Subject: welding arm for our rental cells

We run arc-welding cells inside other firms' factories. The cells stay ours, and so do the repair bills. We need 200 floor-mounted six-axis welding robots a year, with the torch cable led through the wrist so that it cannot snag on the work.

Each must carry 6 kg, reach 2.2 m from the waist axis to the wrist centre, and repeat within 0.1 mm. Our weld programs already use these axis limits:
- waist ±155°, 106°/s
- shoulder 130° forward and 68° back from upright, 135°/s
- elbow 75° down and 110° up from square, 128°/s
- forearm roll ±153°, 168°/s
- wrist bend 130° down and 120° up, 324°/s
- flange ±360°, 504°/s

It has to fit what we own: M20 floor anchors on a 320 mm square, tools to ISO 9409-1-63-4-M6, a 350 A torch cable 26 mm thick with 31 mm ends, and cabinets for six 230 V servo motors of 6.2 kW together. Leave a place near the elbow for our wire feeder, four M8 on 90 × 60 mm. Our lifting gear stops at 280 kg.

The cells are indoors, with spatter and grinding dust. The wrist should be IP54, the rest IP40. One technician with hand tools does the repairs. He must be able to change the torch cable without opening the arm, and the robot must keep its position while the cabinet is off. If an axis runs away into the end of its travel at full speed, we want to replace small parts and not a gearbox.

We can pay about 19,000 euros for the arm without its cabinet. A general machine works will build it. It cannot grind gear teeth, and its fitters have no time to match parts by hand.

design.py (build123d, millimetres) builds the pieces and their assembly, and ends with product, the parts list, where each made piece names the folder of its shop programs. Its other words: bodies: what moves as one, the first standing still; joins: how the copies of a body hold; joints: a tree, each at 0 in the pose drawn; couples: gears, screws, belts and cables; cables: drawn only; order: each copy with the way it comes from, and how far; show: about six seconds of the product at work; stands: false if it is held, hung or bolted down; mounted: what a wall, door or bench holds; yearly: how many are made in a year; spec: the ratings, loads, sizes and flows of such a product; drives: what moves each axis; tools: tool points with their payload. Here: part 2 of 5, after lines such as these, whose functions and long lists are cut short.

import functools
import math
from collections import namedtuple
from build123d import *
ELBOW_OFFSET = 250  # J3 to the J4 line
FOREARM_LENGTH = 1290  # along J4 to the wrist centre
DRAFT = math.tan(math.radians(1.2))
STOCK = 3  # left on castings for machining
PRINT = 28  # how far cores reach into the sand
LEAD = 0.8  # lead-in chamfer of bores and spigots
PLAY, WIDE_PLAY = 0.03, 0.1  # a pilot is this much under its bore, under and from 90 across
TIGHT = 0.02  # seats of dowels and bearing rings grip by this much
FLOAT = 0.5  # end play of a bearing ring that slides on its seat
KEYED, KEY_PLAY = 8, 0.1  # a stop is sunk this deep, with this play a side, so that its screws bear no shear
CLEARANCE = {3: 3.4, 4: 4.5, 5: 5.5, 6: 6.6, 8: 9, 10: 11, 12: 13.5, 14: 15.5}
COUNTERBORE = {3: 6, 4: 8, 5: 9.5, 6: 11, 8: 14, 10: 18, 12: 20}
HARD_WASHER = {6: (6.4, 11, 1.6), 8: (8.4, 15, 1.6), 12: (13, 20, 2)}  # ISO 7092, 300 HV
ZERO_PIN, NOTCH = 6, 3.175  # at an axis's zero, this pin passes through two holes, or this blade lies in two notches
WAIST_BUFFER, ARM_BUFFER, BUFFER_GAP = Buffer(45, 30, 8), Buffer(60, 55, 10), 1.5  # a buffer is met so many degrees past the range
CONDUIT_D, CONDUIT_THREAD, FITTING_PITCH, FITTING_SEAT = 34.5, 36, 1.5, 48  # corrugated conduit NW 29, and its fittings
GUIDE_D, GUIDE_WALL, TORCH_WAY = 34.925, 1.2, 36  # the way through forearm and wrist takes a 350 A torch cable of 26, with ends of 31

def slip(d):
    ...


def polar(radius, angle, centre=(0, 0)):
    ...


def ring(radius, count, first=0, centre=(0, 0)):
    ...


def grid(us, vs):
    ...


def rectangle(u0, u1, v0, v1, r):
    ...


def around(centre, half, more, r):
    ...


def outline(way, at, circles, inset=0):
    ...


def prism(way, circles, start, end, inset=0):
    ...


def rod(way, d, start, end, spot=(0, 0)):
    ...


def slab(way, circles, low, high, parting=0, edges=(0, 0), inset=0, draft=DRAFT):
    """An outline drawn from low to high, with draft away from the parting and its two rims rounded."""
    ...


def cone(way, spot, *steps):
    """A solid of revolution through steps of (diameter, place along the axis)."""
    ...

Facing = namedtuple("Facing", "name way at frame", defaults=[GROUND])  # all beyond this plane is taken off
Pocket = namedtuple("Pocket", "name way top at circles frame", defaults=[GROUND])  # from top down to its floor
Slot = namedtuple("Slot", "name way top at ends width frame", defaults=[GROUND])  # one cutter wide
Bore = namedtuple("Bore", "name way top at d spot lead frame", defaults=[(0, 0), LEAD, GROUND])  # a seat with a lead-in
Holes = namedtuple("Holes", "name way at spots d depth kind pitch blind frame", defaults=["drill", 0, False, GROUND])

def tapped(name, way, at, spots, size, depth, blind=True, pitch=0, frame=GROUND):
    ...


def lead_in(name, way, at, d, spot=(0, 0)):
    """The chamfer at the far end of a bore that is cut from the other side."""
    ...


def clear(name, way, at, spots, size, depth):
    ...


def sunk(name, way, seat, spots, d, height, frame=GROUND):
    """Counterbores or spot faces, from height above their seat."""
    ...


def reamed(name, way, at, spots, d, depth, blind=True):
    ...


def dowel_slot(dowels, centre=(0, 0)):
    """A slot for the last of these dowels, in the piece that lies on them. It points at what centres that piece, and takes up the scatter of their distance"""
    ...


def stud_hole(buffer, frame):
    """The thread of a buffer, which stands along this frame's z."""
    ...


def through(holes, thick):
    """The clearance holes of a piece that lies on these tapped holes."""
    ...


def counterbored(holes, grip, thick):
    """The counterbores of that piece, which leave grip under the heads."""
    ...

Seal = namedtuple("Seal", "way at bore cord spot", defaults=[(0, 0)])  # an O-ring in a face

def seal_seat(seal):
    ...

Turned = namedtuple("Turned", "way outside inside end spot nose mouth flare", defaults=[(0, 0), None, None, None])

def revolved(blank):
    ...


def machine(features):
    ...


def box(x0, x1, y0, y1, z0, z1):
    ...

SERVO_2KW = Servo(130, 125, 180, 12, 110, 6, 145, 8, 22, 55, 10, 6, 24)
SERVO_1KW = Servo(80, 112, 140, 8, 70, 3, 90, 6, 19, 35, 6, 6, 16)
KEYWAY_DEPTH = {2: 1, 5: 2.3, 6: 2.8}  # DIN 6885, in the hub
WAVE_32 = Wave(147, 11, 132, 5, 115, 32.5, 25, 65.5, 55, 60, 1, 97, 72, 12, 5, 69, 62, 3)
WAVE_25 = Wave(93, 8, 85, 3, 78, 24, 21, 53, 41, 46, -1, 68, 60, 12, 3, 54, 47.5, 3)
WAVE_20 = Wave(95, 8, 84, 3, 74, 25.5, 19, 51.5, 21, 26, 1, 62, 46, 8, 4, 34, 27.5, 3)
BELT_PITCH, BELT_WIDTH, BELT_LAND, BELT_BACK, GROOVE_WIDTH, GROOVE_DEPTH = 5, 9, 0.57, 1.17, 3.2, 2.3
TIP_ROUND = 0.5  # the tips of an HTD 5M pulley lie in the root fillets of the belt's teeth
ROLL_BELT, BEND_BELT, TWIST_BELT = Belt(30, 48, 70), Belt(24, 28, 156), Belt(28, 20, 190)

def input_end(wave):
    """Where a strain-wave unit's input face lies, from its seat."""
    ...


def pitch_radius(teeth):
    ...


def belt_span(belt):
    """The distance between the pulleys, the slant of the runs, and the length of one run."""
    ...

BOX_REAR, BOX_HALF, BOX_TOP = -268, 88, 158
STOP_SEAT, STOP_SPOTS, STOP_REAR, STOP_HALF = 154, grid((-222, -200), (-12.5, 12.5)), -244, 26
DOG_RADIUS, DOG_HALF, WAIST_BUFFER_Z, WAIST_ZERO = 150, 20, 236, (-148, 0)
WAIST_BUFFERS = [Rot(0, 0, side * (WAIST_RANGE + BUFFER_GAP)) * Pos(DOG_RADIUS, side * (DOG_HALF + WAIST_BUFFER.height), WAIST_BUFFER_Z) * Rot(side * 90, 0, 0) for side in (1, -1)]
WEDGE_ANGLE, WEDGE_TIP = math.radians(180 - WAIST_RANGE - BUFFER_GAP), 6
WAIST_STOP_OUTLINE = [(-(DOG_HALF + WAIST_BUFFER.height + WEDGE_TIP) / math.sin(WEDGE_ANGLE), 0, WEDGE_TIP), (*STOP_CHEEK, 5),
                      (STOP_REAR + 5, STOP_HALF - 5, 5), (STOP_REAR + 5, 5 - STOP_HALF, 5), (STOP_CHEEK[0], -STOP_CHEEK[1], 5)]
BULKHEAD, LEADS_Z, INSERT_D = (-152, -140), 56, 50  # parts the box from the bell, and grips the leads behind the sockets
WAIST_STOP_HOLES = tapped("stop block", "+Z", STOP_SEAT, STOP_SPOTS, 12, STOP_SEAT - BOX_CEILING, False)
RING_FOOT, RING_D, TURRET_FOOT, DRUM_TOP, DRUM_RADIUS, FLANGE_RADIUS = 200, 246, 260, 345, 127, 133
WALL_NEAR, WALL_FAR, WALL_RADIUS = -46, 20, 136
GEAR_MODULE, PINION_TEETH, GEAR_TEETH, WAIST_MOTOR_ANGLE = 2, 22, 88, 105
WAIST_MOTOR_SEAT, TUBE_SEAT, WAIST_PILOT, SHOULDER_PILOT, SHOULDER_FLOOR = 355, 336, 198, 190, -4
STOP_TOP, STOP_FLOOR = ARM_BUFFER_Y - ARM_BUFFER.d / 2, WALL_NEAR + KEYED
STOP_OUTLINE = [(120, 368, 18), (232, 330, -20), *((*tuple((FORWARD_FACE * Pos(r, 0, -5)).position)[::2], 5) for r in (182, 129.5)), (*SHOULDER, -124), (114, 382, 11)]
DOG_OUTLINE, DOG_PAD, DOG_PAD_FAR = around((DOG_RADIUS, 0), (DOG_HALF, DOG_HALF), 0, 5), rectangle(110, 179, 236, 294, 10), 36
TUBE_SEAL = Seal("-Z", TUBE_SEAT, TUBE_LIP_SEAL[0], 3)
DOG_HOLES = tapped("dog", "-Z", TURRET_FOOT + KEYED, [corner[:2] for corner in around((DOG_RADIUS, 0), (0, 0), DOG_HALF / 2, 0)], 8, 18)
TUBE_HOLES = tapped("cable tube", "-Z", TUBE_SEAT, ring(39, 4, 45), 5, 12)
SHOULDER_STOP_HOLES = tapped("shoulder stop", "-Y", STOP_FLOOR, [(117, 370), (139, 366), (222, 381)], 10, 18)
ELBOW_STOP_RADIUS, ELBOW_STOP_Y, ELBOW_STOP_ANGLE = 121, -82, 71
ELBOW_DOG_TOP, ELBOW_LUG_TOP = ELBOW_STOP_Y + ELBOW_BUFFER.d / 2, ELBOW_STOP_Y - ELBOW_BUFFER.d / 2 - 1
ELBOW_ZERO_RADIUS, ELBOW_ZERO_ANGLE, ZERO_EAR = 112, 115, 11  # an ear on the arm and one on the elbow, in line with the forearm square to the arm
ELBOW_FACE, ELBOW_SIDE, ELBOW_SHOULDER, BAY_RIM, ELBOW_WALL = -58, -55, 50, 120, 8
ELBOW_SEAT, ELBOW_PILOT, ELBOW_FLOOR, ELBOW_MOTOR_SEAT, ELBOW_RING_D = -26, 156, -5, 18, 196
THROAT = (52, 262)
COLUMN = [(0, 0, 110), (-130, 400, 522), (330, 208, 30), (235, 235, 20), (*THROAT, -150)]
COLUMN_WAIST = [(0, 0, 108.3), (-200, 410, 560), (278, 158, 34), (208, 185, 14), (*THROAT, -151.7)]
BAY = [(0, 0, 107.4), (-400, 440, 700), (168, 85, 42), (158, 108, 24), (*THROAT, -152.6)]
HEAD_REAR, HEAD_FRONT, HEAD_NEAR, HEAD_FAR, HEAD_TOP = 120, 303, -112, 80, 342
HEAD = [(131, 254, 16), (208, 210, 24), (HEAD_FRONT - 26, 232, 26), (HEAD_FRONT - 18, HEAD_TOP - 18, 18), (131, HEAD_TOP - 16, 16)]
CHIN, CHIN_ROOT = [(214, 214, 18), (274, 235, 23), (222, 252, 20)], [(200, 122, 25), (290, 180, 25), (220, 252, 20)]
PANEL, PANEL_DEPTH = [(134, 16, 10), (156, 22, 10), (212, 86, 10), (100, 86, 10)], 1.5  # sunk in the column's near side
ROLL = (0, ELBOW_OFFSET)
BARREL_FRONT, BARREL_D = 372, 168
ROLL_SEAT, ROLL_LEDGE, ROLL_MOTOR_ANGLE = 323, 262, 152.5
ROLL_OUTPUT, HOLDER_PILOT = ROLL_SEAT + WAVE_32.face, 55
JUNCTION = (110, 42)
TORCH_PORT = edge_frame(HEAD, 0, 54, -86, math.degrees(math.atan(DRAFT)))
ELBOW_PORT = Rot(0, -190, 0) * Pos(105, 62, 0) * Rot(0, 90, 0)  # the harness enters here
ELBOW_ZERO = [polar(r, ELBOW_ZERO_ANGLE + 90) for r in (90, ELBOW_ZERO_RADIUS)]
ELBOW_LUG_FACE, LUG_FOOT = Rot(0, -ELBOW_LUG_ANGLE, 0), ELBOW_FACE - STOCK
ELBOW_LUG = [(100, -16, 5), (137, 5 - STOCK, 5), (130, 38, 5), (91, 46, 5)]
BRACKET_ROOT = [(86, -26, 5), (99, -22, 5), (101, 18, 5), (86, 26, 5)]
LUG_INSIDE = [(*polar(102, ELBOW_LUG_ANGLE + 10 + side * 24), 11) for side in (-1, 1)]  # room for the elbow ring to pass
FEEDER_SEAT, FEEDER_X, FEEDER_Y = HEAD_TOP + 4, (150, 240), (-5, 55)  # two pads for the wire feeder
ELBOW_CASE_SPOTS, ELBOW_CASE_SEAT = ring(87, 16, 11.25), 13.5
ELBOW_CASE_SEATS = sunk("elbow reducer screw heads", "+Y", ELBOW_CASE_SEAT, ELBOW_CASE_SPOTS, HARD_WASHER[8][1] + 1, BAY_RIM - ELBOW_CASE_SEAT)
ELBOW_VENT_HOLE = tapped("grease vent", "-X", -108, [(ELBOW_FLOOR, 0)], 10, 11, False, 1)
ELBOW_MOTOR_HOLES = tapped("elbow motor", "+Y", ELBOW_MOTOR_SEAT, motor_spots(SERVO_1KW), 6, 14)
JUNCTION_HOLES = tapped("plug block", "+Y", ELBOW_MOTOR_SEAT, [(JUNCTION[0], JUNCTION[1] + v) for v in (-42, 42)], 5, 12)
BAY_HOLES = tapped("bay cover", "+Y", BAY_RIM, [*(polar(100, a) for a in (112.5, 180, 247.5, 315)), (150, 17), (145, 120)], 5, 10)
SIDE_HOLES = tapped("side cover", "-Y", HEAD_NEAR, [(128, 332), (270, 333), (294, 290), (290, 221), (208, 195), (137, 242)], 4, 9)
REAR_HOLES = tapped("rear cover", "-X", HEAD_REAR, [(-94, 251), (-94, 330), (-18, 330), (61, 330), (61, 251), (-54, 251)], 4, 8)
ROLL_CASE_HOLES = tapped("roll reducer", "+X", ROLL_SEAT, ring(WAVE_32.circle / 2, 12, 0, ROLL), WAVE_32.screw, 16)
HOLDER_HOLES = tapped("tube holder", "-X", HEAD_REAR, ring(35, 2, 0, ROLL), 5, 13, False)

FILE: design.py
ROLL_PLATE_HOLES = tapped("roll motor plate", "-X", ROLL_LEDGE, [(0, 306), (28, 306)], 6, 16)
ELBOW_CONDUIT_HOLE = tapped("conduit", "+Z", 0, [(0, 0)], CONDUIT_THREAD, 10, False, FITTING_PITCH, ELBOW_PORT)
FEEDER_HOLES = tapped("wire feeder", "+Z", FEEDER_SEAT, grid(FEEDER_X, FEEDER_Y), 8, 15, False)  # set screws close them until it is fitted
FEEDER_SOCKET_HOLE = tapped("user socket", "+Y", HEAD_FAR - 1, [(190, 300)], 16, 9, False, FITTING_PITCH)
TORCH_PORT_HOLE = tapped("torch port", "+Z", 0, [(0, 0)], 20, 10, False, FITTING_PITCH, TORCH_PORT)
ELBOW_CUTS = [
    Facing("side rim", "-Y", HEAD_NEAR), Facing("bay rim", "+Y", BAY_RIM), Facing("barrel face", "+X", BARREL_FRONT),
    Pocket("lug's inner side", "-Y", ELBOW_LUG_TOP, ELBOW_FACE, LUG_INSIDE),
    Pocket("lug's face", "-Y", ELBOW_LUG_TOP, ELBOW_FACE, around((ELBOW_STOP_RADIUS, -15), (33, 15), 0, 10), ELBOW_LUG_FACE),
    Pocket("reducer face", "-Y", ELBOW_FACE - 4, ELBOW_FACE, [(0, 0, 112), (*ELBOW_ZERO[1], ZERO_EAR + 3), *LUG_INSIDE]), Bore("ring seat", "-Y", ELBOW_FACE, ELBOW_SEAT, ELBOW_RING_D),
    Bore("elbow pilot", "-Y", ELBOW_SEAT, ELBOW_FLOOR, ELBOW_PILOT), Bore("elbow motor pilot", "-Y", ELBOW_FLOOR, ELBOW_MOTOR_SEAT + 4, SERVO_1KW.pilot),
    Pocket("motor face", "+Y", ELBOW_MOTOR_SEAT + 4, ELBOW_MOTOR_SEAT, [(0, 0, 61)]), sunk("plug block seats", "+Y", ELBOW_MOTOR_SEAT, JUNCTION_HOLES.spots, 16, 4),
    lead_in("elbow motor pilot", "+Y", ELBOW_MOTOR_SEAT, SERVO_1KW.pilot),
    Pocket("rear face", "-X", HEAD_REAR - 6, HEAD_REAR, rectangle(HEAD_NEAR - 8, HEAD_FAR + 8, 204, HEAD_TOP + 6, 10)),
    Pocket("rear window", "-X", HEAD_REAR, HEAD_REAR + 14, rectangle(-86, 54, 257, 324, 10)), Bore("torch way", "-X", HEAD_REAR, 172, HOLDER_PILOT, ROLL),
    Pocket("motor ledge", "-X", ROLL_LEDGE - 4, ROLL_LEDGE, rectangle(-20, 46, 290, 316.5, 5)),
    Bore("reducer room", "+X", BARREL_FRONT, ROLL_SEAT, WAVE_32.flange + 1, ROLL), Bore("roll pilot", "+X", ROLL_SEAT, ROLL_SEAT - WAVE_32.depth - 3, WAVE_32.body, ROLL),
    sunk("fitting seat", "+Z", 0, [(0, 0)], FITTING_SEAT, 5, ELBOW_PORT), sunk("socket seat", "+Y", FEEDER_SOCKET_HOLE.at, FEEDER_SOCKET_HOLE.spots, 24, 2),
    sunk("grease plug seat", "-X", ELBOW_VENT_HOLE.at, ELBOW_VENT_HOLE.spots, 16, 3), sunk("grease way", "-X", 6 - ELBOW_PILOT / 2, ELBOW_VENT_HOLE.spots, 9, 6 - ELBOW_PILOT / 2 - ELBOW_VENT_HOLE.at),
    Facing("feeder pads", "+Z", FEEDER_SEAT), reamed("elbow zero", "-Y", ELBOW_FACE, ELBOW_ZERO[1:], ZERO_PIN, 12),
    Slot("roll zero", "-Y", -BARREL_D / 2, 1.5 - BARREL_D / 2, [(BARREL_FRONT + 2, ELBOW_OFFSET), (BARREL_FRONT - 9, ELBOW_OFFSET)], NOTCH),
    ELBOW_CASE_SEATS, clear("elbow reducer screws", "-Y", ELBOW_SEAT, ELBOW_CASE_SPOTS, 8, ELBOW_CASE_SEAT - ELBOW_SEAT), ELBOW_VENT_HOLE,
    ELBOW_MOTOR_HOLES, JUNCTION_HOLES, BAY_HOLES, SIDE_HOLES, REAR_HOLES, ROLL_CASE_HOLES, ROLL_PLATE_HOLES,
    HOLDER_HOLES, ELBOW_CONDUIT_HOLE, FEEDER_HOLES, FEEDER_SOCKET_HOLE, TORCH_PORT_HOLE,
]


@functools.cache
def elbow_body():
    drafted = slab("Y", rectangle(HEAD_REAR - 4.5, BARREL_FRONT + 5, 100, 400, 5), -100, 100)
    with BuildPart() as body:
        add(slab("Y", COLUMN, ELBOW_SIDE, ELBOW_SHOULDER, edges=(10, 0)))
        add(slab("Y", PANEL, ELBOW_SIDE - 4, ELBOW_SIDE + PANEL_DEPTH, edges=(0, 4), draft=0), mode=Mode.SUBTRACT)
        add(Solid.make_loft([outline("Y", ELBOW_SHOULDER, COLUMN, ELBOW_SHOULDER * DRAFT), outline("Y", 88, COLUMN_WAIST[:-1] + [(THROAT[0] - 6, THROAT[1], -151.7)]), outline("Y", BAY_RIM + STOCK, BAY)])
            - cone("Y", THROAT, (302.4, ELBOW_SHOULDER - 2), (305.8, BAY_RIM + 5)))  # keeps the draft in the throat
        add(rod("X", BARREL_D, HEAD_FRONT - 30, 400, ROLL) & drafted)
        fillet(body.edges(Select.NEW), 5)
        add(slab("Y", HEAD, HEAD_NEAR - STOCK, HEAD_FAR, edges=(0, 12)))
        add(Solid.make_loft([outline("Y", HEAD_NEAR + 2, CHIN), outline("Y", ELBOW_SIDE + 7, CHIN_ROOT)], ruled=True))
        add(rod("X", 76, 100, 200, ROLL) & drafted)  # entry of the torch lead
        fillet(body.edges(Select.NEW), 4)
        # lug for the elbow's stop, on its bracket
        add([ELBOW_LUG_FACE * Solid.make_loft([outline("Y", LUG_FOOT, ELBOW_LUG), outline("Y", ELBOW_FLOOR, BRACKET_ROOT)], ruled=True),
             ELBOW_LUG_FACE * slab("Y", ELBOW_LUG, ELBOW_LUG_TOP, LUG_FOOT, LUG_FOOT, (3, 0))])
        fillet(body.edges(Select.NEW), 3)
        add(slab("Y", [(0, 0, 106)], ELBOW_FACE - STOCK, -30))
        add(slab("Y", [(*spot, ZERO_EAR) for spot in ELBOW_ZERO], ELBOW_FACE - STOCK, 6, edges=(0, 4)))
        add([slab("Y", rectangle(x - 13, x + 13, HEAD_TOP - 8, FEEDER_SEAT + STOCK, 4), FEEDER_Y[0] - 13, FEEDER_Y[1] + 11) for x in FEEDER_X])
        add(cone("Y", (0, 0), (ELBOW_PILOT - 8, ELBOW_FLOOR - STOCK), (ELBOW_PILOT - 6, ELBOW_SEAT - STOCK), (ELBOW_RING_D - 8, ELBOW_SEAT - STOCK), (ELBOW_RING_D - 3, ELBOW_LUG_TOP)), mode=Mode.SUBTRACT)
    return body.part


@functools.cache
def elbow_core():
    """One room from the motor bay up the column into the head"""
    wall, roll_wall = ELBOW_WALL, ROLL_SEAT - WAVE_32.depth - 0.5
    with BuildPart() as core:
        add(slab("Y", COLUMN, ELBOW_SIDE + wall, ELBOW_SHOULDER - 8, inset=wall, edges=(4, 0)))
        add(Solid.make_loft([outline("Y", 20, COLUMN_WAIST, wall + 1), outline("Y", 76, COLUMN_WAIST, wall + 2), outline("Y", BAY_RIM - 17, BAY, wall + 1)], ruled=True))
        add(slab("Y", BAY, 80, BAY_RIM + PRINT, 80, inset=15))
        add(prism("Y", [(0, 0, 112), (JUNCTION[0] + 6, JUNCTION[1] - 41, 14), (JUNCTION[0] + 6, JUNCTION[1] + 41, 14)], -70, ELBOW_MOTOR_SEAT + STOCK), mode=Mode.SUBTRACT)
        add(rod("X", BARREL_D + 6, roll_wall, 400, ROLL), mode=Mode.SUBTRACT)
        add(slab("Y", HEAD, HEAD_NEAR + 14, HEAD_FAR - wall, inset=wall + 1) & prism("Y", rectangle(HEAD_REAR + 13, roll_wall, 100, 400, 5), -120, 120))
        add(slab("Y", [(u + 4 * (u < 140), v, r) for u, v, r in HEAD], HEAD_NEAR - PRINT, -80, -80, inset=14.5))
        add(prism("X", rectangle(-14, 42, 296, 350, 5), ROLL_LEDGE - STOCK, roll_wall + 1), mode=Mode.SUBTRACT)
        add(cone("X", ROLL, (70, roll_wall - 4), (70, roll_wall), (WAVE_32.body - 6, roll_wall), (WAVE_32.body - 6, ROLL_SEAT + STOCK), (WAVE_32.flange - 5, ROLL_SEAT + STOCK),
                 (WAVE_32.flange - 5, 420))
            & slab("Y", rectangle(200, BARREL_FRONT + 5 + PRINT, 100, 400, 5), -100, 100))
    return core.part


def make_elbow_housing():
    with BuildPart() as elbow:
        add(elbow_body())
        add(elbow_core(), mode=Mode.SUBTRACT)
        machine(ELBOW_CUTS)
    return elbow.part


# ---------------------------------------------------------------- neck
COLLAR_FRONT, COLLAR_D, COLLAR_PILOT, NECK_END, NECK_WALL = 392, 172, 96, 725, 6
NECK_ROWS = [(405, 58, 2.3), (470, 57, 2.3), (580, 52, 2.4), (680, 47, 2.4), (712, 46, 2.4)]  # x, half width, fullness
NECK_RIB, RIB_ROOT, RIB_END = 16, 66, 57  # the ribs on its top and underside: their width, and their crests' distance from J4
SIDE_RIB = [(450, 51), (710, 40.5)]  # a low round rib along each side: x, and its middle's distance from J4
NECK_FLANGE = [(0, 0, 59), (-66, 36, 14), (-68, 0, 13.2), (-66, -36, 14)]
ROOT_ANGLES, ROOT_RADIUS, ROOT_SEAT = range(30, 360, 60), 74, 410
NECK_FRONT_SPOTS, NECK_EAR_SPOTS, NECK_DOWELS = [polar(52.5, a) for a in (-55, 0, 55)], [(-66, -36), (-66, 36)], [(-66, 0), (0, -50)]

ROOT_HOLES = clear("root screws", "-X", COLLAR_FRONT, [polar(ROOT_RADIUS, a) for a in ROOT_ANGLES], 8, ROOT_SEAT - COLLAR_FRONT)
ROOT_DOWEL = reamed("collar dowel", "-X", COLLAR_FRONT, [(ROOT_RADIUS, 0)], 6, 9)
NECK_FRONT_HOLES = tapped("housing screws", "+X", NECK_END, NECK_FRONT_SPOTS, 6, 14)
NECK_EAR_HOLES = clear("ear screws", "+X", NECK_END, NECK_EAR_SPOTS, 6, 16.5)
NECK_DOWEL_HOLES = reamed("dowels", "+X", NECK_END, NECK_DOWELS, 6 - TIGHT, 8)
NECK_CUTS = [
    Facing("root", "-X", COLLAR_FRONT), Facing("end", "+X", NECK_END), Bore("collar pilot", "-X", COLLAR_FRONT, COLLAR_FRONT + 6, COLLAR_PILOT),
    *(Pocket("screw pocket", "+Z", 88, RIB_ROOT + 0.2, rectangle(ROOT_SEAT, 462, -12, 12, 5), Rot(a - 90, 0, 0)) for a in ROOT_ANGLES),
    Pocket("ear seats", "-Y", -83, -58, rectangle(692, NECK_END - NECK_EAR_HOLES.depth, -62, 62, 5)),
    ROOT_HOLES, ROOT_DOWEL, NECK_FRONT_HOLES, NECK_EAR_HOLES, NECK_DOWEL_HOLES,
]


def squircle(x, half, fullness):
    """A full, rounded square across x, with draft from z = 0."""
    turns = [math.radians(a) for a in (0, 8, 25, 45, 65, 82)]
    corner = [(half * math.cos(t) ** (2 / fullness), half * math.sin(t) ** (2 / fullness)) for t in turns]
    points = [(a * u - b * v, b * u + a * v) for a, b in ((1, 0), (0, 1), (-1, 0), (0, -1)) for u, v in corner]
    return Wire([Edge.make_spline([Vector(x, y * (1 - 0.025 * abs(z) / half), z) for y, z in points], periodic=True, parameters=list(range(25)))])


@functools.cache
def neck_body():
    with BuildPart() as body:
        add(Solid.make_loft([squircle(*row) for row in NECK_ROWS]))
        add(cone("X", (0, 0), (COLLAR_D, 380), (COLLAR_D, 420), (156, 434), (108, 472)) & slab("Z", rectangle(COLLAR_FRONT - 5, 500, -100, 100, 5), -100, 100))
        fillet(body.edges(Select.NEW), 12)
        add(prism("X", NECK_FLANGE, 690, 740) & slab("Z", rectangle(NECK_END - 21, NECK_END + 4, -120, 100, 5), -80, 80))
        fillet(body.edges(Select.NEW), 5)
        crests = [(NECK_END - 18, -RIB_END + 4, 4), (NECK_END - 18, RIB_END - 4, 4), (440, RIB_ROOT - 4, 4), (440, -RIB_ROOT + 4, 4)]
        add(prism("Y", crests, -20, 20) & prism("X", [(0, side * (RIB_ROOT - 4), NECK_RIB / 2 - 2) if side else (0, 0, NECK_RIB / 2) for side in (-1, 0, 1, 0)], 430, NECK_END))
        add([Solid.make_loft([outline("X", x, [(side * y, 0, 10)]) for x, y in SIDE_RIB]) for side in (-1, 1)])
    return body.part


@functools.cache
def neck_core():
    """The bore for cables and torch lead"""
    rows = [(412, 46, 2), *((x, half - NECK_WALL, n) for x, half, n in NECK_ROWS[1:4]), (704, 34, 2.2)]
    with BuildPart() as core:
        add(Solid.make_loft([squircle(*row) for row in rows], ruled=True))
        add([rod("X", COLLAR_PILOT - 8, 340, 414), rod("X", 60, 700, 780)])
        add(slab("Z", rectangle(COLLAR_FRONT - 5 - PRINT, NECK_END + 4 + PRINT, -100, 100, 5), -80, 80), mode=Mode.INTERSECT)
    return core.part


def make_neck():
    with BuildPart() as neck:
        add(neck_body())
        add(neck_core(), mode=Mode.SUBTRACT)
        machine(NECK_CUTS)
    return neck.part


# ---------------------------------------------------------------- motor housing
TUBE_RADIUS, HOUSING_HALF, TUBE_END, HOUSING_END, OPENING_HALF = 38, 56, 1018, 1145, 46
HOUSING_SECTION = [(0, 0, TUBE_RADIUS), (-60, HOUSING_HALF - 20, 20), (-240, HOUSING_HALF - 20, 20), (-240, 20 - HOUSING_HALF, 20), (-60, 20 - HOUSING_HALF, 20)]
HOUSING_PLAN = [(726, -93, 6), (1092, -175.5, 6), (1143, -174, 6), (1143, -101, 6), (1039, -64, -16), (TUBE_END - 3, 50, 6), (726, 50, 6)]
RIM_START, RIM_SLOPE = (733, -96), 12.7
RIM = Pos(*RIM_START) * Rot(0, 0, -RIM_SLOPE)  # the long cover lies on this frame's y = 0
J5 = (FOREARM_LENGTH, 0)
MOTOR_LEDGE, PLATE_SCREW_Z, LEAD_HOLE_D, TORCH_EXIT_D = -119.5, 38.5, 60, 44
BEAD_D = TORCH_EXIT_D + 0.7  # a bead on each tube mouth snaps into a groove, here and in the tube holder
BEAD_GROOVE, BEAD_CATCH = (BEAD_D + 0.5, 7.5), 7  # the groove's diameter and width, and how deep in the bore it starts
BEAD_FLOOR = BEAD_CATCH + BEAD_GROOVE[1]
GASKET_GAP = 1.4  # between the rim and the long cover
BEND_MOTOR, TWIST_MOTOR = ((FOREARM_LENGTH - belt_span(belt)[0], 0) for belt in (BEND_BELT, TWIST_BELT))
FORK_SPOTS, FORK_DOWELS = grid((-168, -104), (-40, 40)), [(-168, 0), (-104, 0)]
COVER_SCREWS, COVER_SCREW_Z = (752, 925, 1085), 51.5


def rim_at(x):
    return RIM_START[1] - (x - RIM_START[0]) * math.tan(math.radians(RIM_SLOPE))


BEND_PLATE_HOLES = tapped("bend motor plate", "-Y", MOTOR_LEDGE, grid((BEND_MOTOR[0] - 24, BEND_MOTOR[0] + 24), (-PLATE_SCREW_Z, PLATE_SCREW_Z)), 5, 12)
TWIST_PLATE_HOLES = tapped("twist motor plate", "-Y", MOTOR_LEDGE, grid((TWIST_MOTOR[0] - 24, TWIST_MOTOR[0] + 24), (-PLATE_SCREW_Z, PLATE_SCREW_Z)), 5, 12)
SPIGOT_D, SPIGOT_LENGTH = 6.5, 1.7  # the cover's spigots pass through its gasket and seat on spot faces
COVER_HOLES = [tapped("long cover", "-Y", round(rim_at(x) + GASKET_GAP + 1.1, 1), [(x, -COVER_SCREW_Z), (x, COVER_SCREW_Z)], 3, 8.5) for x in COVER_SCREWS]
HOUSING_SEATS = sunk("flange screw seats", "+X", NECK_END + 11.5, NECK_FRONT_SPOTS, HARD_WASHER[6][1] + 1, 5)
HOUSING_EAR_HOLES = tapped("ear screws", "-X", NECK_END, NECK_EAR_SPOTS, 6, 14)
FORK_HOLES = tapped("fork screws", "+X", HOUSING_END, FORK_SPOTS, 6, 16.5)
FORK_DOWEL_HOLES = reamed("fork dowels", "+X", HOUSING_END, FORK_DOWELS, 6 - TIGHT, 8)
HOUSING_CUTS = [
    Facing("rear face", "-X", NECK_END), Facing("front face", "+X", HOUSING_END), Facing("rim", "-Y", GASKET_GAP, RIM),
    Pocket("motor seats", "-Y", -162, MOTOR_LEDGE, rectangle(836, 1010, -OPENING_HALF - 0.5, OPENING_HALF + 0.5, 7)),
    Pocket("tube end", "+X", TUBE_END + 8, TUBE_END, [(0, 0, 42)]), Bore("torch exit", "+X", TUBE_END, TUBE_END - 9, TORCH_EXIT_D), Bore("lead hole", "-X", NECK_END, NECK_END + 23, LEAD_HOLE_D),
    *(sunk("spot", "-Y", holes.at, holes.spots, SPIGOT_D + 1, 2.2) for holes in COVER_HOLES), *COVER_HOLES,
    HOUSING_SEATS, clear("flange screws", "-X", NECK_END, NECK_FRONT_SPOTS, 6, 13), HOUSING_EAR_HOLES,
    reamed("neck dowel", "-X", NECK_END, NECK_DOWELS[:1], 6, 9), dowel_slot(NECK_DOWEL_HOLES, NECK_DOWELS[0]),
    BEND_PLATE_HOLES, TWIST_PLATE_HOLES, FORK_HOLES, FORK_DOWEL_HOLES,
]


@functools.cache
def housing_body():
    with BuildPart() as body:
        add(prism("X", HOUSING_SECTION, 700, 1160) & slab("Z", HOUSING_PLAN, -60, 60))
        add(rod("X", 2 * NECK_FLANGE[0][2] + 2, 700, 760) & slab("Z", rectangle(NECK_END - 4.5, NECK_END + 16, -100, 100, 5), -80, 80))
        fillet(body.edges(Select.NEW).filter_by(lambda e: e.center().X > NECK_END + 10), 4)
    return body.part


@functools.cache
def housing_core():
    """The room of the two wrist motors and their belts"""
    section = [(0, 0, TUBE_RADIUS - 6), (-60, OPENING_HALF - 14, 14), (-260, OPENING_HALF - 14, 14), (-260, 14 - OPENING_HALF, 14), (-60, 14 - OPENING_HALF, 14)]
    plan = [(752, -122, 6), (1072, -196, 6), (1072, -102, 6), (1030, -76, -19), (TUBE_END - 14, 44, 6), (752, 44, 6)]
    with BuildPart() as core:
        add(prism("X", section, 700, 1160) & slab("Z", plan, -60, 60))
        add([prism("Z", rectangle(843, 1003, MOTOR_LEDGE - STOCK, MOTOR_LEDGE + 17, 4), side * 33, side * 50) for side in (-1, 1)], mode=Mode.SUBTRACT)
        add(slab("Z", rectangle(1060, HOUSING_END + 4 + PRINT, -156, -116, 4), -32, 32, edges=(3, 3)))
        add(rod("X", LEAD_HOLE_D - 2 * STOCK, 660, 750) & slab("Z", rectangle(NECK_END - 5 - PRINT, 800, -100, 100, 5), -80, 80))
    return core.part


def make_motor_housing():
    with BuildPart() as housing:
        add(housing_body())
        add(housing_core(), mode=Mode.SUBTRACT)
        machine(HOUSING_CUTS)
        add(rod("X", BEAD_GROOVE[0], TUBE_END - BEAD_FLOOR, TUBE_END - BEAD_CATCH), mode=Mode.SUBTRACT)
    return housing.part


# ---------------------------------------------------------------- wrist fork
FORK_OUTER, FORK_INNER, FORK_PARTING, FORK_D, FORK_SEAT, FORK_PILOT = -157, -110, -135, 122, 1159, 90
LID_HOLES, LID_SEAL = tapped("round cover", "-Y", FORK_OUTER, ring(55, 8, 0, J5), 4, 8), Seal("-Y", FORK_OUTER, 93, 3, J5)
WRIST_RING_HOLES = tapped("wrist ring", "+Y", FORK_INNER, ring(54.5, 8, 22.5, J5), 4, 12)
BEND_ZERO = 54  # above J5, with the wrist straight

FORK_CUTS = [
    Facing("flange", "-X", HOUSING_END),
    Pocket("cover face", "-Y", FORK_OUTER - 4, FORK_OUTER, [(*J5, 68)]), Pocket("ring face", "+Y", FORK_INNER + 4, FORK_INNER, [(*J5, 68)]),
    Bore("ring pilot", "+Y", FORK_INNER, FORK_INNER - 11, FORK_PILOT, J5), seal_seat(LID_SEAL),
    Pocket("outer screw seats", "-Y", -178, FORK_OUTER - 1, rectangle(FORK_SEAT, FORK_SEAT + 16, -62, 62, 7)),
    Pocket("inner screw seats", "+Y", -94, FORK_INNER - 1, rectangle(FORK_SEAT, FORK_SEAT + 16, -62, 62, 7)),
    clear("flange screws", "-X", HOUSING_END, FORK_SPOTS, 6, FORK_SEAT - HOUSING_END), LID_HOLES, WRIST_RING_HOLES,
    reamed("dowel", "-X", HOUSING_END, FORK_DOWELS[:1], 6, 9), dowel_slot(FORK_DOWEL_HOLES, FORK_DOWELS[0]),
    reamed("bend zero", "+Y", FORK_INNER, [(FOREARM_LENGTH, BEND_ZERO)], ZERO_PIN, 12),
]


@functools.cache
def fork_body():
    with BuildPart() as body:
        add(slab("Y", rectangle(HOUSING_END - 4, FORK_SEAT + STOCK, -54, 54, 4), -177, -95, FORK_PARTING) & prism("X", rectangle(-178, -94, -55, 55, 14), 1130, 1170))
        add(slab("Y", [(1158, -45, 8), (*J5, 54), (1158, 45, 8)], FORK_OUTER + 1, FORK_INNER - 3, FORK_PARTING, (6, 6)))
        fillet(body.edges(Select.NEW), 3)
        add(slab("Y", [(*J5, FORK_D / 2)], FORK_OUTER - STOCK, FORK_INNER + STOCK, FORK_PARTING))
        fillet(body.edges(Select.NEW), 3)
    return body.part


@functools.cache
def fork_core():
    """The way of the two belts, and the room of their pulleys"""
    with BuildPart() as core:
        add(slab("Y", [(HOUSING_END - PRINT, -27, 4), (*J5, 30), (HOUSING_END - PRINT, 27, 4)], FORK_OUTER + 6, FORK_INNER - 10, FORK_PARTING))
        add(slab("Y", [(*J5, FORK_PILOT / 2 - 2)], FORK_OUTER - PRINT, FORK_INNER + PRINT, FORK_PARTING))
    return core.part


def make_wrist_fork():
    with BuildPart() as fork:
        add(fork_body())
        add(fork_core(), mode=Mode.SUBTRACT)
        machine(FORK_CUTS)
    return fork.part


INPUT_FACE, INPUT_D, INPUT_PILOT, GEAR_FOOT, GEAR_TOP = 290, 110, 78, 301, 321
# The pair's backlash is 0.055 at full reach, and each gear is thinned by half of it. In place of a case and ground flanks,
# both are of steel sold at 30 HRC and hobbed last on their ground bores, so that no quench moves the teeth
BACKLASH = 0.08
TUBE_D, TUBE_FLANGE, WAIST_BEARING = TUBE_SEAL.bore, 6, (60, 78, 10)
INPUT_HOLES = tapped("centre gear screws", "+Z", INPUT_FACE, ring(48, 6), 6, 14, False)
CENTRE_GEAR = Turned("Z", [(INPUT_D, INPUT_FACE), (GEAR_MODULE * (GEAR_TEETH + 2), GEAR_FOOT)],
                     [(INPUT_PILOT, INPUT_FACE), (72, INPUT_FACE + 4), (WAIST_BEARING[1] - TIGHT, GEAR_TOP - WAIST_BEARING[2])], GEAR_TOP)
GEAR_SEATS = counterbored(INPUT_HOLES, 24, GEAR_TOP - INPUT_FACE)
CENTRE_GEAR_CUTS = [GEAR_SEATS, through(INPUT_HOLES, GEAR_TOP - INPUT_FACE)]
PINION_FOOT, PINION_TOP = 32, SERVO_2KW.tip + 1  # from the motor's face
PINION = Turned("Z", [(36, SERVO_2KW.shoulder), (GEAR_MODULE * (PINION_TEETH + 2), PINION_FOOT)], [(SERVO_2KW.shaft, SERVO_2KW.shoulder)], PINION_TOP)
PINION_WASHER = Turned("Z", [(30, PINION_TOP)], [(CLEARANCE[6], PINION_TOP)], PINION_TOP + 4)
CABLE_TUBE = Turned("Z", [(TUBE_D - 0.1, 166), (TUBE_D - PLAY, GEAR_TOP - 12), (65, GEAR_TOP + FLOAT), (92, TUBE_SEAT - TUBE_FLANGE), (TUBE_D - PLAY, TUBE_SEAT)],
                    [(INSERT_D, 166)], WAIST_MOTOR_SEAT + 1, nose=(55.9, 5.5), mouth=(54, 5.5))  # the nose opens the seal's lip, as DIN 3760 asks
CABLE_TUBE_CUTS = [through(TUBE_HOLES, TUBE_FLANGE)]
# The dog's whole section is sunk in the turret's foot. Against tipping, 50 kN pull its outer screws with 23 kN each, of 35.5 proof load.
DOG_HEIGHT = 44
DOG_SEATS = counterbored(DOG_HOLES, 40, DOG_HEIGHT + KEYED)
DOG_CUTS = [DOG_SEATS, through(DOG_HOLES, DOG_HEIGHT + KEYED)]
WAIST_STOP_TOP, NOSE_REAR = 240, -188
MARK_OUTLINE, MARK_TOP = rectangle(STOP_REAR, STOP_REAR + 12, -8, 8, 2), 258  # a tab to sight the waist's zero by, as high as the nose
WAIST_STOP_SEATS = counterbored(WAIST_STOP_HOLES, 23, WAIST_STOP_TOP - STOP_SEAT)
WAIST_STOP_CUTS = [WAIST_STOP_SEATS, through(WAIST_STOP_HOLES, 23), reamed("waist zero", "+Z", MARK_TOP, [WAIST_ZERO], ZERO_PIN, 10)]
# A slit parts the nose from the screwed block, so that it stands on a web of tough steel. In a hard overrun the web bends and takes what the buffer cannot.
# The nose's back is rounded, and passes under the turret as it leans
WEB_THICK, WEB_FOOT, WEB_TOP, WEB_ROUND, SLIT_WIDTH, NOSE_ROUND = 15, 180, 213, 10, 11, 20
NOSE_TIP, SLIT_MIDDLE = WAIST_STOP_OUTLINE[0][0] + WEDGE_TIP, NOSE_REAR + SLIT_WIDTH / 2
SLIT_OUTLINE = [(SLIT_MIDDLE, WEB_FOOT + SLIT_WIDTH / 2, SLIT_WIDTH / 2), (NOSE_REAR + SLIT_WIDTH + NOSE_ROUND, MARK_TOP - NOSE_ROUND, -NOSE_ROUND),
                *((x, MARK_TOP + SLIT_WIDTH / 2, SLIT_WIDTH / 2) for x in (WAIST_ZERO[0], SLIT_MIDDLE))]
STOP_SLIT = Pocket("slit", "-Y", -STOP_HALF, STOP_HALF, SLIT_OUTLINE)
WEB_CUTS = [Pocket("web", "+X", NOSE_TIP, SLIT_MIDDLE, rectangle(*sorted((side * WEB_THICK / 2, side * (STOP_HALF + WEB_ROUND))), WEB_FOOT, WEB_TOP, WEB_ROUND)) for side in (1, -1)]
WAIST_STOP_JIG_HOLES = [stud_hole(WAIST_BUFFER, frame) for frame in WAIST_BUFFERS]
STOP_HEIGHT, STOP_GRIP = 26, 20
SHOULDER_STOP_SEATS = counterbored(SHOULDER_STOP_HOLES, STOP_GRIP, STOP_FLOOR - STOP_TOP)
SHOULDER_STOP_CUTS = [Pocket("step behind the head", "-Y", STOP_TOP, WALL_NEAR - STOP_HEIGHT, rectangle(92, 206, 338, 408, 10)), SHOULDER_STOP_SEATS, through(SHOULDER_STOP_HOLES, STOP_GRIP)]


def flank(module, teeth, thinning):
    """An involute flank of 20 degrees from root to tip, as (radius, degrees from the tooth's middle)."""
    pitch, pressure = module * teeth / 2, math.radians(20)
    base, root, tip = pitch * math.cos(pressure), pitch - 1.25 * module, pitch + module
    half = (math.pi * module - 2 * thinning) / (4 * pitch) + math.tan(pressure) - pressure
    rolls = [(r, math.acos(min(base / r, 1))) for r in (root + (tip - root) * k / 6 for k in range(7))]
    return [(r, math.degrees(half - math.tan(a) + a)) for r, a in rolls]


def tooth_gaps(teeth, start, end):
    """What the hob takes from between the teeth; one tooth points along x."""
    side = [(r, 180 / teeth - a) for r, a in flank(GEAR_MODULE, teeth, BACKLASH / 2)]
    left, right = ([(*polar(r, way * a), start) for r, a in side] for way in (1, -1))
    beyond = (side[-1][0] + GEAR_MODULE, 0, start)
    gap = Face(Wire([Edge.make_spline([Vector(p) for p in left]), Edge.make_line(left[-1], beyond), Edge.make_line(beyond, right[-1]),
                     Edge.make_spline([Vector(p) for p in right[::-1]]), Edge.make_line(right[0], left[0])]))
    return [Rot(0, 0, 360 * (k + 0.5) / teeth) * Solid.extrude(gap, (0, 0, end - start)) for k in range(teeth)]


def keyway(servo, start, end):
    return box(0, servo.shaft / 2 + KEYWAY_DEPTH[servo.key], -servo.key / 2, servo.key / 2, start, end)


def make_centre_gear():
    with BuildPart() as gear:
        add(revolved(CENTRE_GEAR))
        add(tooth_gaps(GEAR_TEETH, GEAR_FOOT, GEAR_TOP), mode=Mode.SUBTRACT)
        machine(CENTRE_GEAR_CUTS)
    return gear.part


def make_pinion():
    with BuildPart() as pinion:
        add(revolved(PINION))
        add(tooth_gaps(PINION_TEETH, PINION_FOOT, PINION_TOP), mode=Mode.SUBTRACT)
        add(keyway(SERVO_2KW, SERVO_2KW.shoulder, PINION_TOP), mode=Mode.SUBTRACT)
    return pinion.part


def make_pinion_washer():
    with BuildPart() as washer:
        add(revolved(PINION_WASHER))
    return washer.part


def make_cable_tube():
    with BuildPart() as tube:
        add(revolved(CABLE_TUBE))
        machine(CABLE_TUBE_CUTS)
    return tube.part


def make_dog():
    with BuildPart() as dog:
        add(prism("Z", DOG_OUTLINE, TURRET_FOOT - DOG_HEIGHT, DOG_HOLES.at))
        machine(DOG_CUTS)
    return dog.part


def make_waist_stop():
    with BuildPart() as stop:
        add(prism("Z", WAIST_STOP_OUTLINE, STOP_SEAT, MARK_TOP))
        add(box(STOP_REAR, NOSE_REAR, -BOX_HALF, BOX_HALF, WAIST_STOP_TOP, MARK_TOP), mode=Mode.SUBTRACT)
        add(prism("Z", MARK_OUTLINE, WAIST_STOP_TOP, MARK_TOP))
        machine(WAIST_STOP_CUTS + [STOP_SLIT] + WEB_CUTS + WAIST_STOP_JIG_HOLES)
    return stop.part


def make_shoulder_stop():
    with BuildPart() as stop:
        add(prism("Y", STOP_OUTLINE, STOP_TOP, STOP_FLOOR))
        machine(SHOULDER_STOP_CUTS)
    return stop.part


# ---------------------------------------------------------------- elbow ring, collar and roll drive
ELBOW_FLANGE = 14  # of the reducer's case, which the ring clamps from the front
ELBOW_RING = Turned("Y", [(ELBOW_RING_D - 0.2, ELBOW_FACE)], [(ELBOW_PILOT + 0.4, ELBOW_FACE)], ELBOW_SEAT - ELBOW_FLANGE)
ELBOW_RING_HOLES = tapped("reducer screws", "+Y", ELBOW_RING.end, ELBOW_CASE_SPOTS, 8, 12)
SPIGOT = 2.5  # how far a link's recess takes a strain-wave unit's output
COLLAR_WEB, COLLAR_BORE, TAG_SEAT, TAG_X = 18, 84, -84, 382.5
COLLAR = Turned("X", [(108, ROLL_OUTPUT - SPIGOT), (COLLAR_D, BARREL_FRONT + 1), (slip(COLLAR_PILOT), COLLAR_FRONT)],
                [(WAVE_32.output, ROLL_OUTPUT - SPIGOT), (WAVE_32.shaft + 2, ROLL_OUTPUT), (COLLAR_BORE, ROLL_OUTPUT + COLLAR_WEB)], COLLAR_FRONT + 5)
COLLAR_HOLES = clear("reducer screws", "+X", ROLL_OUTPUT + COLLAR_WEB, ring(WAVE_32.out_circle / 2, WAVE_32.out_count), WAVE_32.out_screw, COLLAR_WEB)
COLLAR_DOWEL = reamed("neck dowel", "+X", COLLAR_FRONT, ROOT_DOWEL.spots, ROOT_DOWEL.d - TIGHT, 8)
TAG_HOLES = tapped("zero tag", "-Y", TAG_SEAT, [(TAG_X, -10), (TAG_X, 10)], 3, 6)
COLLAR_CUTS = [
    COLLAR_HOLES, tapped("neck screws", "+X", COLLAR_FRONT, ROOT_HOLES.spots, 8, COLLAR_FRONT - BARREL_FRONT - 1, False),
    COLLAR_DOWEL, Facing("tag seat", "-Y", TAG_SEAT), TAG_HOLES,
]
# The wrist's leads pass the roll reducer between a sleeve and the guide tube. One holder fixes both to the elbow and earths them,
# so that the leads lie still between still walls. The sleeve's nose grips them, and is steadied by the collar's bore
SLEEVE_D, SLEEVE_WALL, SLEEVE_START, SLEEVE_END, SLEEVE_PLAY, SLEEVE_SCREW_INSET = 53.975, 1.2, 134, 412, 0.25, 9
SLEEVE_BORE = SLEEVE_D - 2 * SLEEVE_WALL
SLEEVE_HOLES = clear("screws", "+Z", SLEEVE_D / 2, [(SLEEVE_START + SLEEVE_SCREW_INSET, 0), (SLEEVE_END - SLEEVE_SCREW_INSET, 0)], 4, 2 * SLEEVE_WALL)
WINDOW_START, WINDOW_END = 186, 256
SLEEVE_CUTS = [Pocket("leads' window", "-Z", -SLEEVE_D / 2, -15, rectangle(WINDOW_START, WINDOW_END, -20, 20, 7)), SLEEVE_HOLES]
HOLDER_START, HOLDER_HUB, HOLDER_FLANGE = 88, 50, 6
MOUTH_SEAT, MOUTH_RIM, MOUTH_LIP = 14, 6, 3
TUBE_HOLDER = Turned("X", [(HOLDER_HUB, HOLDER_START), (84, HEAD_REAR - HOLDER_FLANGE), (slip(HOLDER_PILOT), HEAD_REAR), (SLEEVE_BORE - SLEEVE_PLAY, SLEEVE_START)],
                     [(TORCH_EXIT_D, HOLDER_START), (GUIDE_D + SLEEVE_PLAY, HOLDER_START + BEAD_FLOOR)], SLEEVE_START + 24, ROLL)
HOLDER_OUTLINE = [circle for spot in HOLDER_HOLES.spots for circle in ((*spot, 6), (*ROLL, 31))]
HOLDER_SLEEVE_HOLE = tapped("sleeve screw", "+Z", ELBOW_OFFSET + SLEEVE_D / 2, SLEEVE_HOLES.spots[:1], 4, 10, False)
HOLDER_SET_HOLE = tapped("set screw", "+Z", ELBOW_OFFSET + HOLDER_HUB / 2, [(108, 0)], 5, 8, False)
# This screw's cone point keys and earths the guide tube on the edge of a hole, so it is only nipped up, with thread lock.
GUIDE_HOLE, POINT_FLAT, POINTED_LENGTH = Holes("set screw's seat", "+Z", GUIDE_D / 2, HOLDER_SET_HOLE.spots, 3, 2 * GUIDE_WALL), 1.2, 8
NOSE_START, NOSE_END, NOSE_D, NOSE_PLAY, INSERT_LENGTH = 386, 448, 70, 0.4, 16
SLEEVE_NOSE = Turned("X", [(COLLAR_BORE - NOSE_PLAY, NOSE_START), (NOSE_D, COLLAR.end - 1)],
                     [(SLEEVE_D + 0.1, NOSE_START), (LEAD_HOLE_D - 3, SLEEVE_END), (LEAD_HOLE_D, NOSE_END - INSERT_LENGTH)], NOSE_END)
NOSE_HOLE = tapped("sleeve screw", "+Z", SLEEVE_BORE / 2 + 8, SLEEVE_HOLES.spots[1:], 4, 8, False)  # the screw's tip keys it in the sleeve's hole
NOSE_CUTS = [sunk("screw seat", "+Z", NOSE_HOLE.at, NOSE_HOLE.spots, COUNTERBORE[4], 2), NOSE_HOLE]
# The torch cable slides and turns freely in the guide tube, apart from the motors' leads and belts. A rounded mouth covers each end
# of the tube; the front one turns with the forearm and is its bearing. Each is drawn from its rim's seat
TUBE_MOUTH = Turned("Z", [(BEAD_D, -MOUTH_SEAT), (TORCH_EXIT_D + 0.1, -BEAD_CATCH - 0.1), (HOLDER_HUB, 0)],
                    [(GUIDE_D + 0.4, -MOUTH_SEAT), (GUIDE_D - 2 * GUIDE_WALL, -MOUTH_LIP)], MOUTH_RIM, nose=(TORCH_EXIT_D - 1, 5), mouth=(39, 3), flare=(48, 8))
GUIDE_START, GUIDE_END = HOLDER_START + MOUTH_LIP, TUBE_END - MOUTH_LIP - 1
ROLL_BELT_X, BEND_BELT_Y, TWIST_BELT_Y = 276, -130.5, -144.5  # the belts' middles


def tip_diameter(teeth):
    return round(2 * (pitch_radius(teeth) - BELT_LAND), 2)


def groove_side(teeth):
    """One side of a groove that points along x: where it leaves the rim, both ends of its straight flank, and its bottom."""
    rim, half = tip_diameter(teeth) / 2, GROOVE_WIDTH / 2
    angle, bottom = math.degrees(math.asin((half + TIP_ROUND) / (rim - TIP_ROUND))), rim - GROOVE_DEPTH
    return polar(rim, angle), (polar(rim - TIP_ROUND, angle)[0], half), (bottom + half, half), (bottom, 0)


def belt_grooves(teeth, start, end):
    """The grooves of a pulley along z; one points along x."""
    tip, flank_top, flank_foot, bottom = groove_side(teeth)
    beyond = tip[0] + 1
    with BuildPart() as groove:
        with BuildSketch(Plane.XY.offset(start)):
            with BuildLine():
                Polyline((beyond, 0), (beyond, tip[1]), tip)
                RadiusArc(tip, flank_top, TIP_ROUND)
                Line(flank_top, flank_foot)
                RadiusArc(flank_foot, bottom, -GROOVE_WIDTH / 2)
                mirror(about=Plane.XZ)
            make_face()
        extrude(amount=end - start, dir=(0, 0, 1))
    return [Rot(0, 0, 360 * k / teeth) * groove.part for k in range(teeth)]


def input_screws(wave, grip):
    return clear("input screws", "-Z", -grip, ring(wave.end_circle / 2, 6), wave.end_screw, grip)


# The reducers' pulleys are drawn from the face that lies on the input shaft
ROLL_TEETH, BEND_TEETH = (-15.5, -1.5), (-15, -2.5)
ROLL_PULLEY = Turned("Z", [(tip_diameter(ROLL_BELT.driven), ROLL_TEETH[0]), (80, ROLL_TEETH[1])], [(WAVE_32.bore + 0.5, ROLL_TEETH[0]), (WAVE_32.end, 0)], 3.5)
ROLL_PULLEY_HOLES = input_screws(WAVE_32, -ROLL_TEETH[0])
PULLEY_WEB, OUTER_BEARING, INNER_BEARING = 8, (12, 21, 5), (8, 22, 7)
BEND_PULLEY = Turned("Z", [(tip_diameter(BEND_BELT.driven), BEND_TEETH[0]), (49, BEND_TEETH[1])],
                     [(34.5, BEND_TEETH[0]), (OUTER_BEARING[1] - TIGHT / 2, -PULLEY_WEB), (18, OUTER_BEARING[2] - PULLEY_WEB), (WAVE_20.end, 0)], 3)
BEND_PULLEY_HOLES = input_screws(WAVE_20, PULLEY_WEB)


def make_elbow_ring():
    with BuildPart() as elbow_ring:
        add(revolved(ELBOW_RING))
        machine([ELBOW_RING_HOLES])
    return elbow_ring.part


def make_collar():
    with BuildPart() as collar:
        add(revolved(COLLAR))
        machine(COLLAR_CUTS)
    return collar.part


def make_sleeve():
    with BuildPart() as sleeve:
        with BuildSketch(Plane.YZ.offset(SLEEVE_START)):
            Circle(SLEEVE_D / 2)
            Circle(SLEEVE_BORE / 2, mode=Mode.SUBTRACT)
        extrude(amount=SLEEVE_END - SLEEVE_START)
        machine(SLEEVE_CUTS)
    return sleeve.part


def make_tube_holder():
    with BuildPart() as holder:
        add(revolved(TUBE_HOLDER))
        add(prism("X", HOLDER_OUTLINE, HOLDER_START, TUBE_HOLDER.end), mode=Mode.INTERSECT)
        add(rod("X", BEAD_GROOVE[0], HOLDER_START + BEAD_CATCH, HOLDER_START + BEAD_FLOOR, ROLL), mode=Mode.SUBTRACT)
        machine([through(HOLDER_HOLES, HOLDER_FLANGE), HOLDER_SLEEVE_HOLE, HOLDER_SET_HOLE])
    return holder.part


def make_sleeve_nose():
    with BuildPart() as nose:
        add(revolved(SLEEVE_NOSE))
        machine(NOSE_CUTS)
    return nose.part


def make_tube_mouth():
    with BuildPart() as mouth:
        add(revolved(TUBE_MOUTH))
    return mouth.part


def make_guide_tube():
    with BuildPart() as tube:
        with BuildSketch(Plane.YZ.offset(GUIDE_START)):
            Circle(GUIDE_D / 2)
            Circle(GUIDE_D / 2 - GUIDE_WALL, mode=Mode.SUBTRACT)
        extrude(amount=GUIDE_END - GUIDE_START)
        machine([GUIDE_HOLE])
    return tube.part


def make_roll_pulley():
    with BuildPart() as pulley:
        add(revolved(ROLL_PULLEY))
        add(belt_grooves(ROLL_BELT.driven, *ROLL_TEETH), mode=Mode.SUBTRACT)
        machine([ROLL_PULLEY_HOLES])
    return pulley.part


def make_bend_pulley():
    with BuildPart() as pulley:
        add(revolved(BEND_PULLEY))
        add(belt_grooves(BEND_BELT.driven, *BEND_TEETH), mode=Mode.SUBTRACT)
        machine([BEND_PULLEY_HOLES])
    return pulley.part


# ---------------------------------------------------------------- wrist
BEND_SEAT, RING_FLANGE = -90.5, 6
BEND_INPUT, BEND_OUTPUT = BEND_SEAT + input_end(WAVE_20), BEND_SEAT + WAVE_20.face
WRIST_RING = Turned("Y", [(slip(FORK_PILOT), FORK_INNER - 4), (120, FORK_INNER), (96, FORK_INNER + RING_FLANGE)], [(WAVE_20.body, FORK_INNER - 4)], BEND_SEAT, J5)
BEND_CASE_HOLES = tapped("bend reducer", "+Y", BEND_SEAT, ring(WAVE_20.circle / 2, 12, 0, J5), WAVE_20.screw, 10)
WRIST_RING_CUTS = [through(WRIST_RING_HOLES, RING_FLANGE), BEND_CASE_HOLES, clear("bend zero", "+Y", FORK_INNER + RING_FLANGE, [(FOREARM_LENGTH, BEND_ZERO)], ZERO_PIN, RING_FLANGE)]

PLATE_OUTLINE, PLATE_BACK, PLATE_FACE = [(0, 0, 60), (58, -42, 8), (58, 42, 8)], BEND_OUTPUT - SPIGOT, -52
BOSS_D, BOSS_TOP, INNER_BEARING_Y = 36, -43, -54
CIRCLIP_Y, CIRCLIP_GROOVE = INNER_BEARING_Y + INNER_BEARING[2], (23, 1.1)  # DIN 472 22 x 1
PLATE_SPOTS = ring(WAVE_20.out_circle / 2, WAVE_20.out_count)
PLATE_SEATS = sunk("reducer screw heads", "+Y", BEND_OUTPUT + 14.5, PLATE_SPOTS, COUNTERBORE[4], PLATE_FACE - BEND_OUTPUT - 14.5)
FOOT_HOLES = tapped("plate screws", "-Y", PLATE_FACE, [(56, -41), (56, 41)], 5, 11)
FOOT_SEATS = counterbored(FOOT_HOLES, 16, PLATE_FACE - PLATE_BACK)
EAR_HOLES, EAR = tapped("head screws", "+Y", PLATE_FACE, [(-10, -36), (-10, 36)], 5, 10), 8
WRIST_PLATE_CUTS = [
    Bore("output pilot", "-Y", PLATE_BACK, BEND_OUTPUT, WAVE_20.output, lead=0.5), Bore("shaft end", "-Y", BEND_OUTPUT, BEND_OUTPUT + 2.5, 30, lead=0),
    Bore("bearing seat", "+Y", BOSS_TOP, INNER_BEARING_Y, INNER_BEARING[1], lead=0.5), Bore("shaft way", "+Y", INNER_BEARING_Y, BEND_OUTPUT + 2, 18, lead=0),
    PLATE_SEATS, clear("reducer screws", "+Y", PLATE_FACE, PLATE_SPOTS, 4, PLATE_FACE - BEND_OUTPUT),
    FOOT_SEATS, through(FOOT_HOLES, PLATE_FACE - PLATE_BACK), EAR_HOLES, reamed("bend zero", "+Y", PLATE_FACE, [(0, BEND_ZERO)], ZERO_PIN, PLATE_FACE - PLATE_BACK, False),
]
HEAD_OUTLINE, HEAD_BACK, HEAD_FACE, TWIST_SEAT = [(0, 0, 50), (PLATE_FACE + 3, 47, 3), (PLATE_FACE + 3, -47, 3)], 3, 66, 59
HOOD_BACK = -22  # the hood over the bevel pinion
GEAR_ROOM_FLOOR, PINION_ROOM_FLOOR, BELL_D, LINER_SEAL = 9.5, -29, 55, (40, 47, 4)  # the seal keeps the bevels' grease in
HOOD_OUTLINE = [(PLATE_FACE + 2, -42, 2), (PLATE_FACE + EAR - 2, -42, 2), (PLATE_FACE + EAR + 7, -29, -7), (PINION_ROOM_FLOOR - 1, -18, 4),
                (PINION_ROOM_FLOOR - 1, 18, 4), (PLATE_FACE + EAR + 7, 29, -7), (PLATE_FACE + EAR - 2, 42, 2), (PLATE_FACE + 2, 42, 2)]
TWIST_CASE_HOLES = tapped("flange reducer", "+X", TWIST_SEAT, ring(WAVE_25.circle / 2, 12, 15), WAVE_25.screw, 11)
WRIST_HEAD_CUTS = [
    Bore("flange recess", "+X", HEAD_FACE, TWIST_SEAT, WAVE_25.flange + 1, lead=0.5), Bore("reducer pilot and gear room", "+X", TWIST_SEAT, GEAR_ROOM_FLOOR, WAVE_25.body, lead=0.5),
    Bore("bell seat", "+X", GEAR_ROOM_FLOOR, HEAD_BACK - 1, BELL_D, lead=0.5), Slot("flange zero", "+X", HEAD_FACE, HEAD_FACE - 1.5, [(0, 52), (0, 45)], NOTCH),
    Bore("pinion room", "-Y", PLATE_FACE, PINION_ROOM_FLOOR, BOSS_D), TWIST_CASE_HOLES, FOOT_HOLES, clear("ear screws", "-Y", PLATE_FACE, EAR_HOLES.spots, EAR_HOLES.d, EAR),
]
TWIST_OUTPUT, TOOL_FACE, TOOL_SEAT, RECESS_FLOOR = TWIST_SEAT + WAVE_25.face, 92, 85.5, 84
# ISO 9409-1-63-4-M6: spigot 80, recess 40 and at least 6 deep, four M6 and a dowel of 6 on a circle of 63
TOOL_CIRCLE = 63
TOOL_FLANGE = Turned("X", [(slip(80), TWIST_OUTPUT - SPIGOT)], [(WAVE_25.output, TWIST_OUTPUT - SPIGOT), (LINER_SEAL[1], TWIST_OUTPUT), (40, RECESS_FLOOR)], TOOL_FACE)
TOOL_SPOTS = [polar(WAVE_25.out_circle / 2, a + b) for a in (0, 90, 180, 270) for b in (-15, 15)]
TOOL_SEATS = sunk("reducer screw heads", "+X", TOOL_SEAT, TOOL_SPOTS, COUNTERBORE[3], TOOL_FACE - TOOL_SEAT)
TOOL_FLANGE_CUTS = [
    TOOL_SEATS, clear("reducer screws", "+X", TOOL_FACE, TOOL_SPOTS, 3, TOOL_FACE - TWIST_OUTPUT), Slot("flange zero", "+X", TOOL_FACE, TOOL_FACE - 1.5, [(0, 42), (0, 38.5)], NOTCH),
    tapped("tool screws", "+X", TOOL_FACE, ring(TOOL_CIRCLE / 2, 4, 45), 6, TOOL_FACE - TWIST_OUTPUT + SPIGOT, False), reamed("tool dowel", "+X", TOOL_FACE, [(0, TOOL_CIRCLE / 2)], 6, 7),
]
# The liner stands still in the head. Its bell mouth is an arc of radius 30 whose throat lies 24 ahead of J5, so that the torch cable cuts the corner.
# That cable is gripped only at torch and feeder: in a steep bend it slides forward in the guide tube, out of a free bow of 150 spare behind the elbow.
# The liner is drawn along z toward J5, from the hardened tip on which the flange's seal runs
LINER_TIP, BELL_GRIP = RECESS_FLOOR + 1, 0.07
LINER = Turned("Z", [(LINER_SEAL[0], -LINER_TIP), (LINER_SEAL[0] + 0.2, 10 - LINER_TIP), (48, -17.5), (BELL_D + 3, -12), (BELL_D + BELL_GRIP, -GEAR_ROOM_FLOOR)],
               [(TORCH_WAY, -LINER_TIP)], -HEAD_BACK, nose=(38, 2), flare=(BELL_D - 2, 21))
# The cross shaft lies along y and is drawn along z; its end screw draws pinion, shim and bearing against the shoulder
# Its seat in the 608 is ground to k5, and is pressed in while a tube backs that inner ring from the pinion's side.
# Its seat in the 6801 is ground to f6 and slides in, so that no thrust goes through those balls. Both rings of the 6801 turn
# under the belts' pull, so both are bonded with a medium-strength retaining compound
K5, F6 = 0.007, -0.022
CROSS_TEETH, CROSS_SHOULDER, CROSS_END = (-149.5, -139.5), BEND_INPUT - PULLEY_WEB, -33
CROSS_SHAFT = Turned("Z", [(tip_diameter(TWIST_BELT.driven), CROSS_TEETH[0]), (36, CROSS_TEETH[1]), (14.5, CROSS_TEETH[1] + 1.5), (OUTER_BEARING[0] + F6, CROSS_SHOULDER - FLOAT),
                           (OUTER_BEARING[0] - 0.2, CROSS_SHOULDER + 6), (INNER_BEARING[0] + K5, INNER_BEARING_Y), (INNER_BEARING[0] - 0.01, CIRCLIP_Y)], [], CROSS_END)
KEY, KEY_LENGTH, KEY_DEPTH, KEY_Y = 2, 8, 1.2, -40  # DIN 6885 A
KEY_ENDS = [(0, side * (KEY_LENGTH - KEY) / 2) for side in (-1, 1)]
CROSS_END_HOLE = tapped("end screw", "+Z", CROSS_END, [(0, 0)], 3, 8)
BELT_FLANGE = (5.3, 35, 1.5)  # a wide washer is the pulley's outer flange, and keeps the long belt off the fork's wall
BELT_FLANGE_HOLE = tapped("belt flange screw", "-Z", CROSS_TEETH[0], [(0, 0)], 5, 10)
CROSS_SHAFT_CUTS = [Slot("keyway", "+X", INNER_BEARING[0] / 2, INNER_BEARING[0] / 2 - KEY_DEPTH, [(0, KEY_Y + z) for _, z in KEY_ENDS], KEY), CROSS_END_HOLE, BELT_FLANGE_HOLE]


def make_wrist_ring():
    with BuildPart() as wrist_ring:
        add(revolved(WRIST_RING))
        machine(WRIST_RING_CUTS)
    return wrist_ring.part


def make_wrist_plate():
    with BuildPart() as plate:
        add(prism("Y", PLATE_OUTLINE, PLATE_BACK, PLATE_FACE))
        add(cone("Y", (0, 0), (BOSS_D - PLAY, PLATE_FACE), (BOSS_D - PLAY, BOSS_TOP - LEAD), (BOSS_D - PLAY - 2 * LEAD, BOSS_TOP)))
        machine(WRIST_PLATE_CUTS)
        add(rod("Y", CIRCLIP_GROOVE[0], CIRCLIP_Y, CIRCLIP_Y + CIRCLIP_GROOVE[1]), mode=Mode.SUBTRACT)
    return plate.part
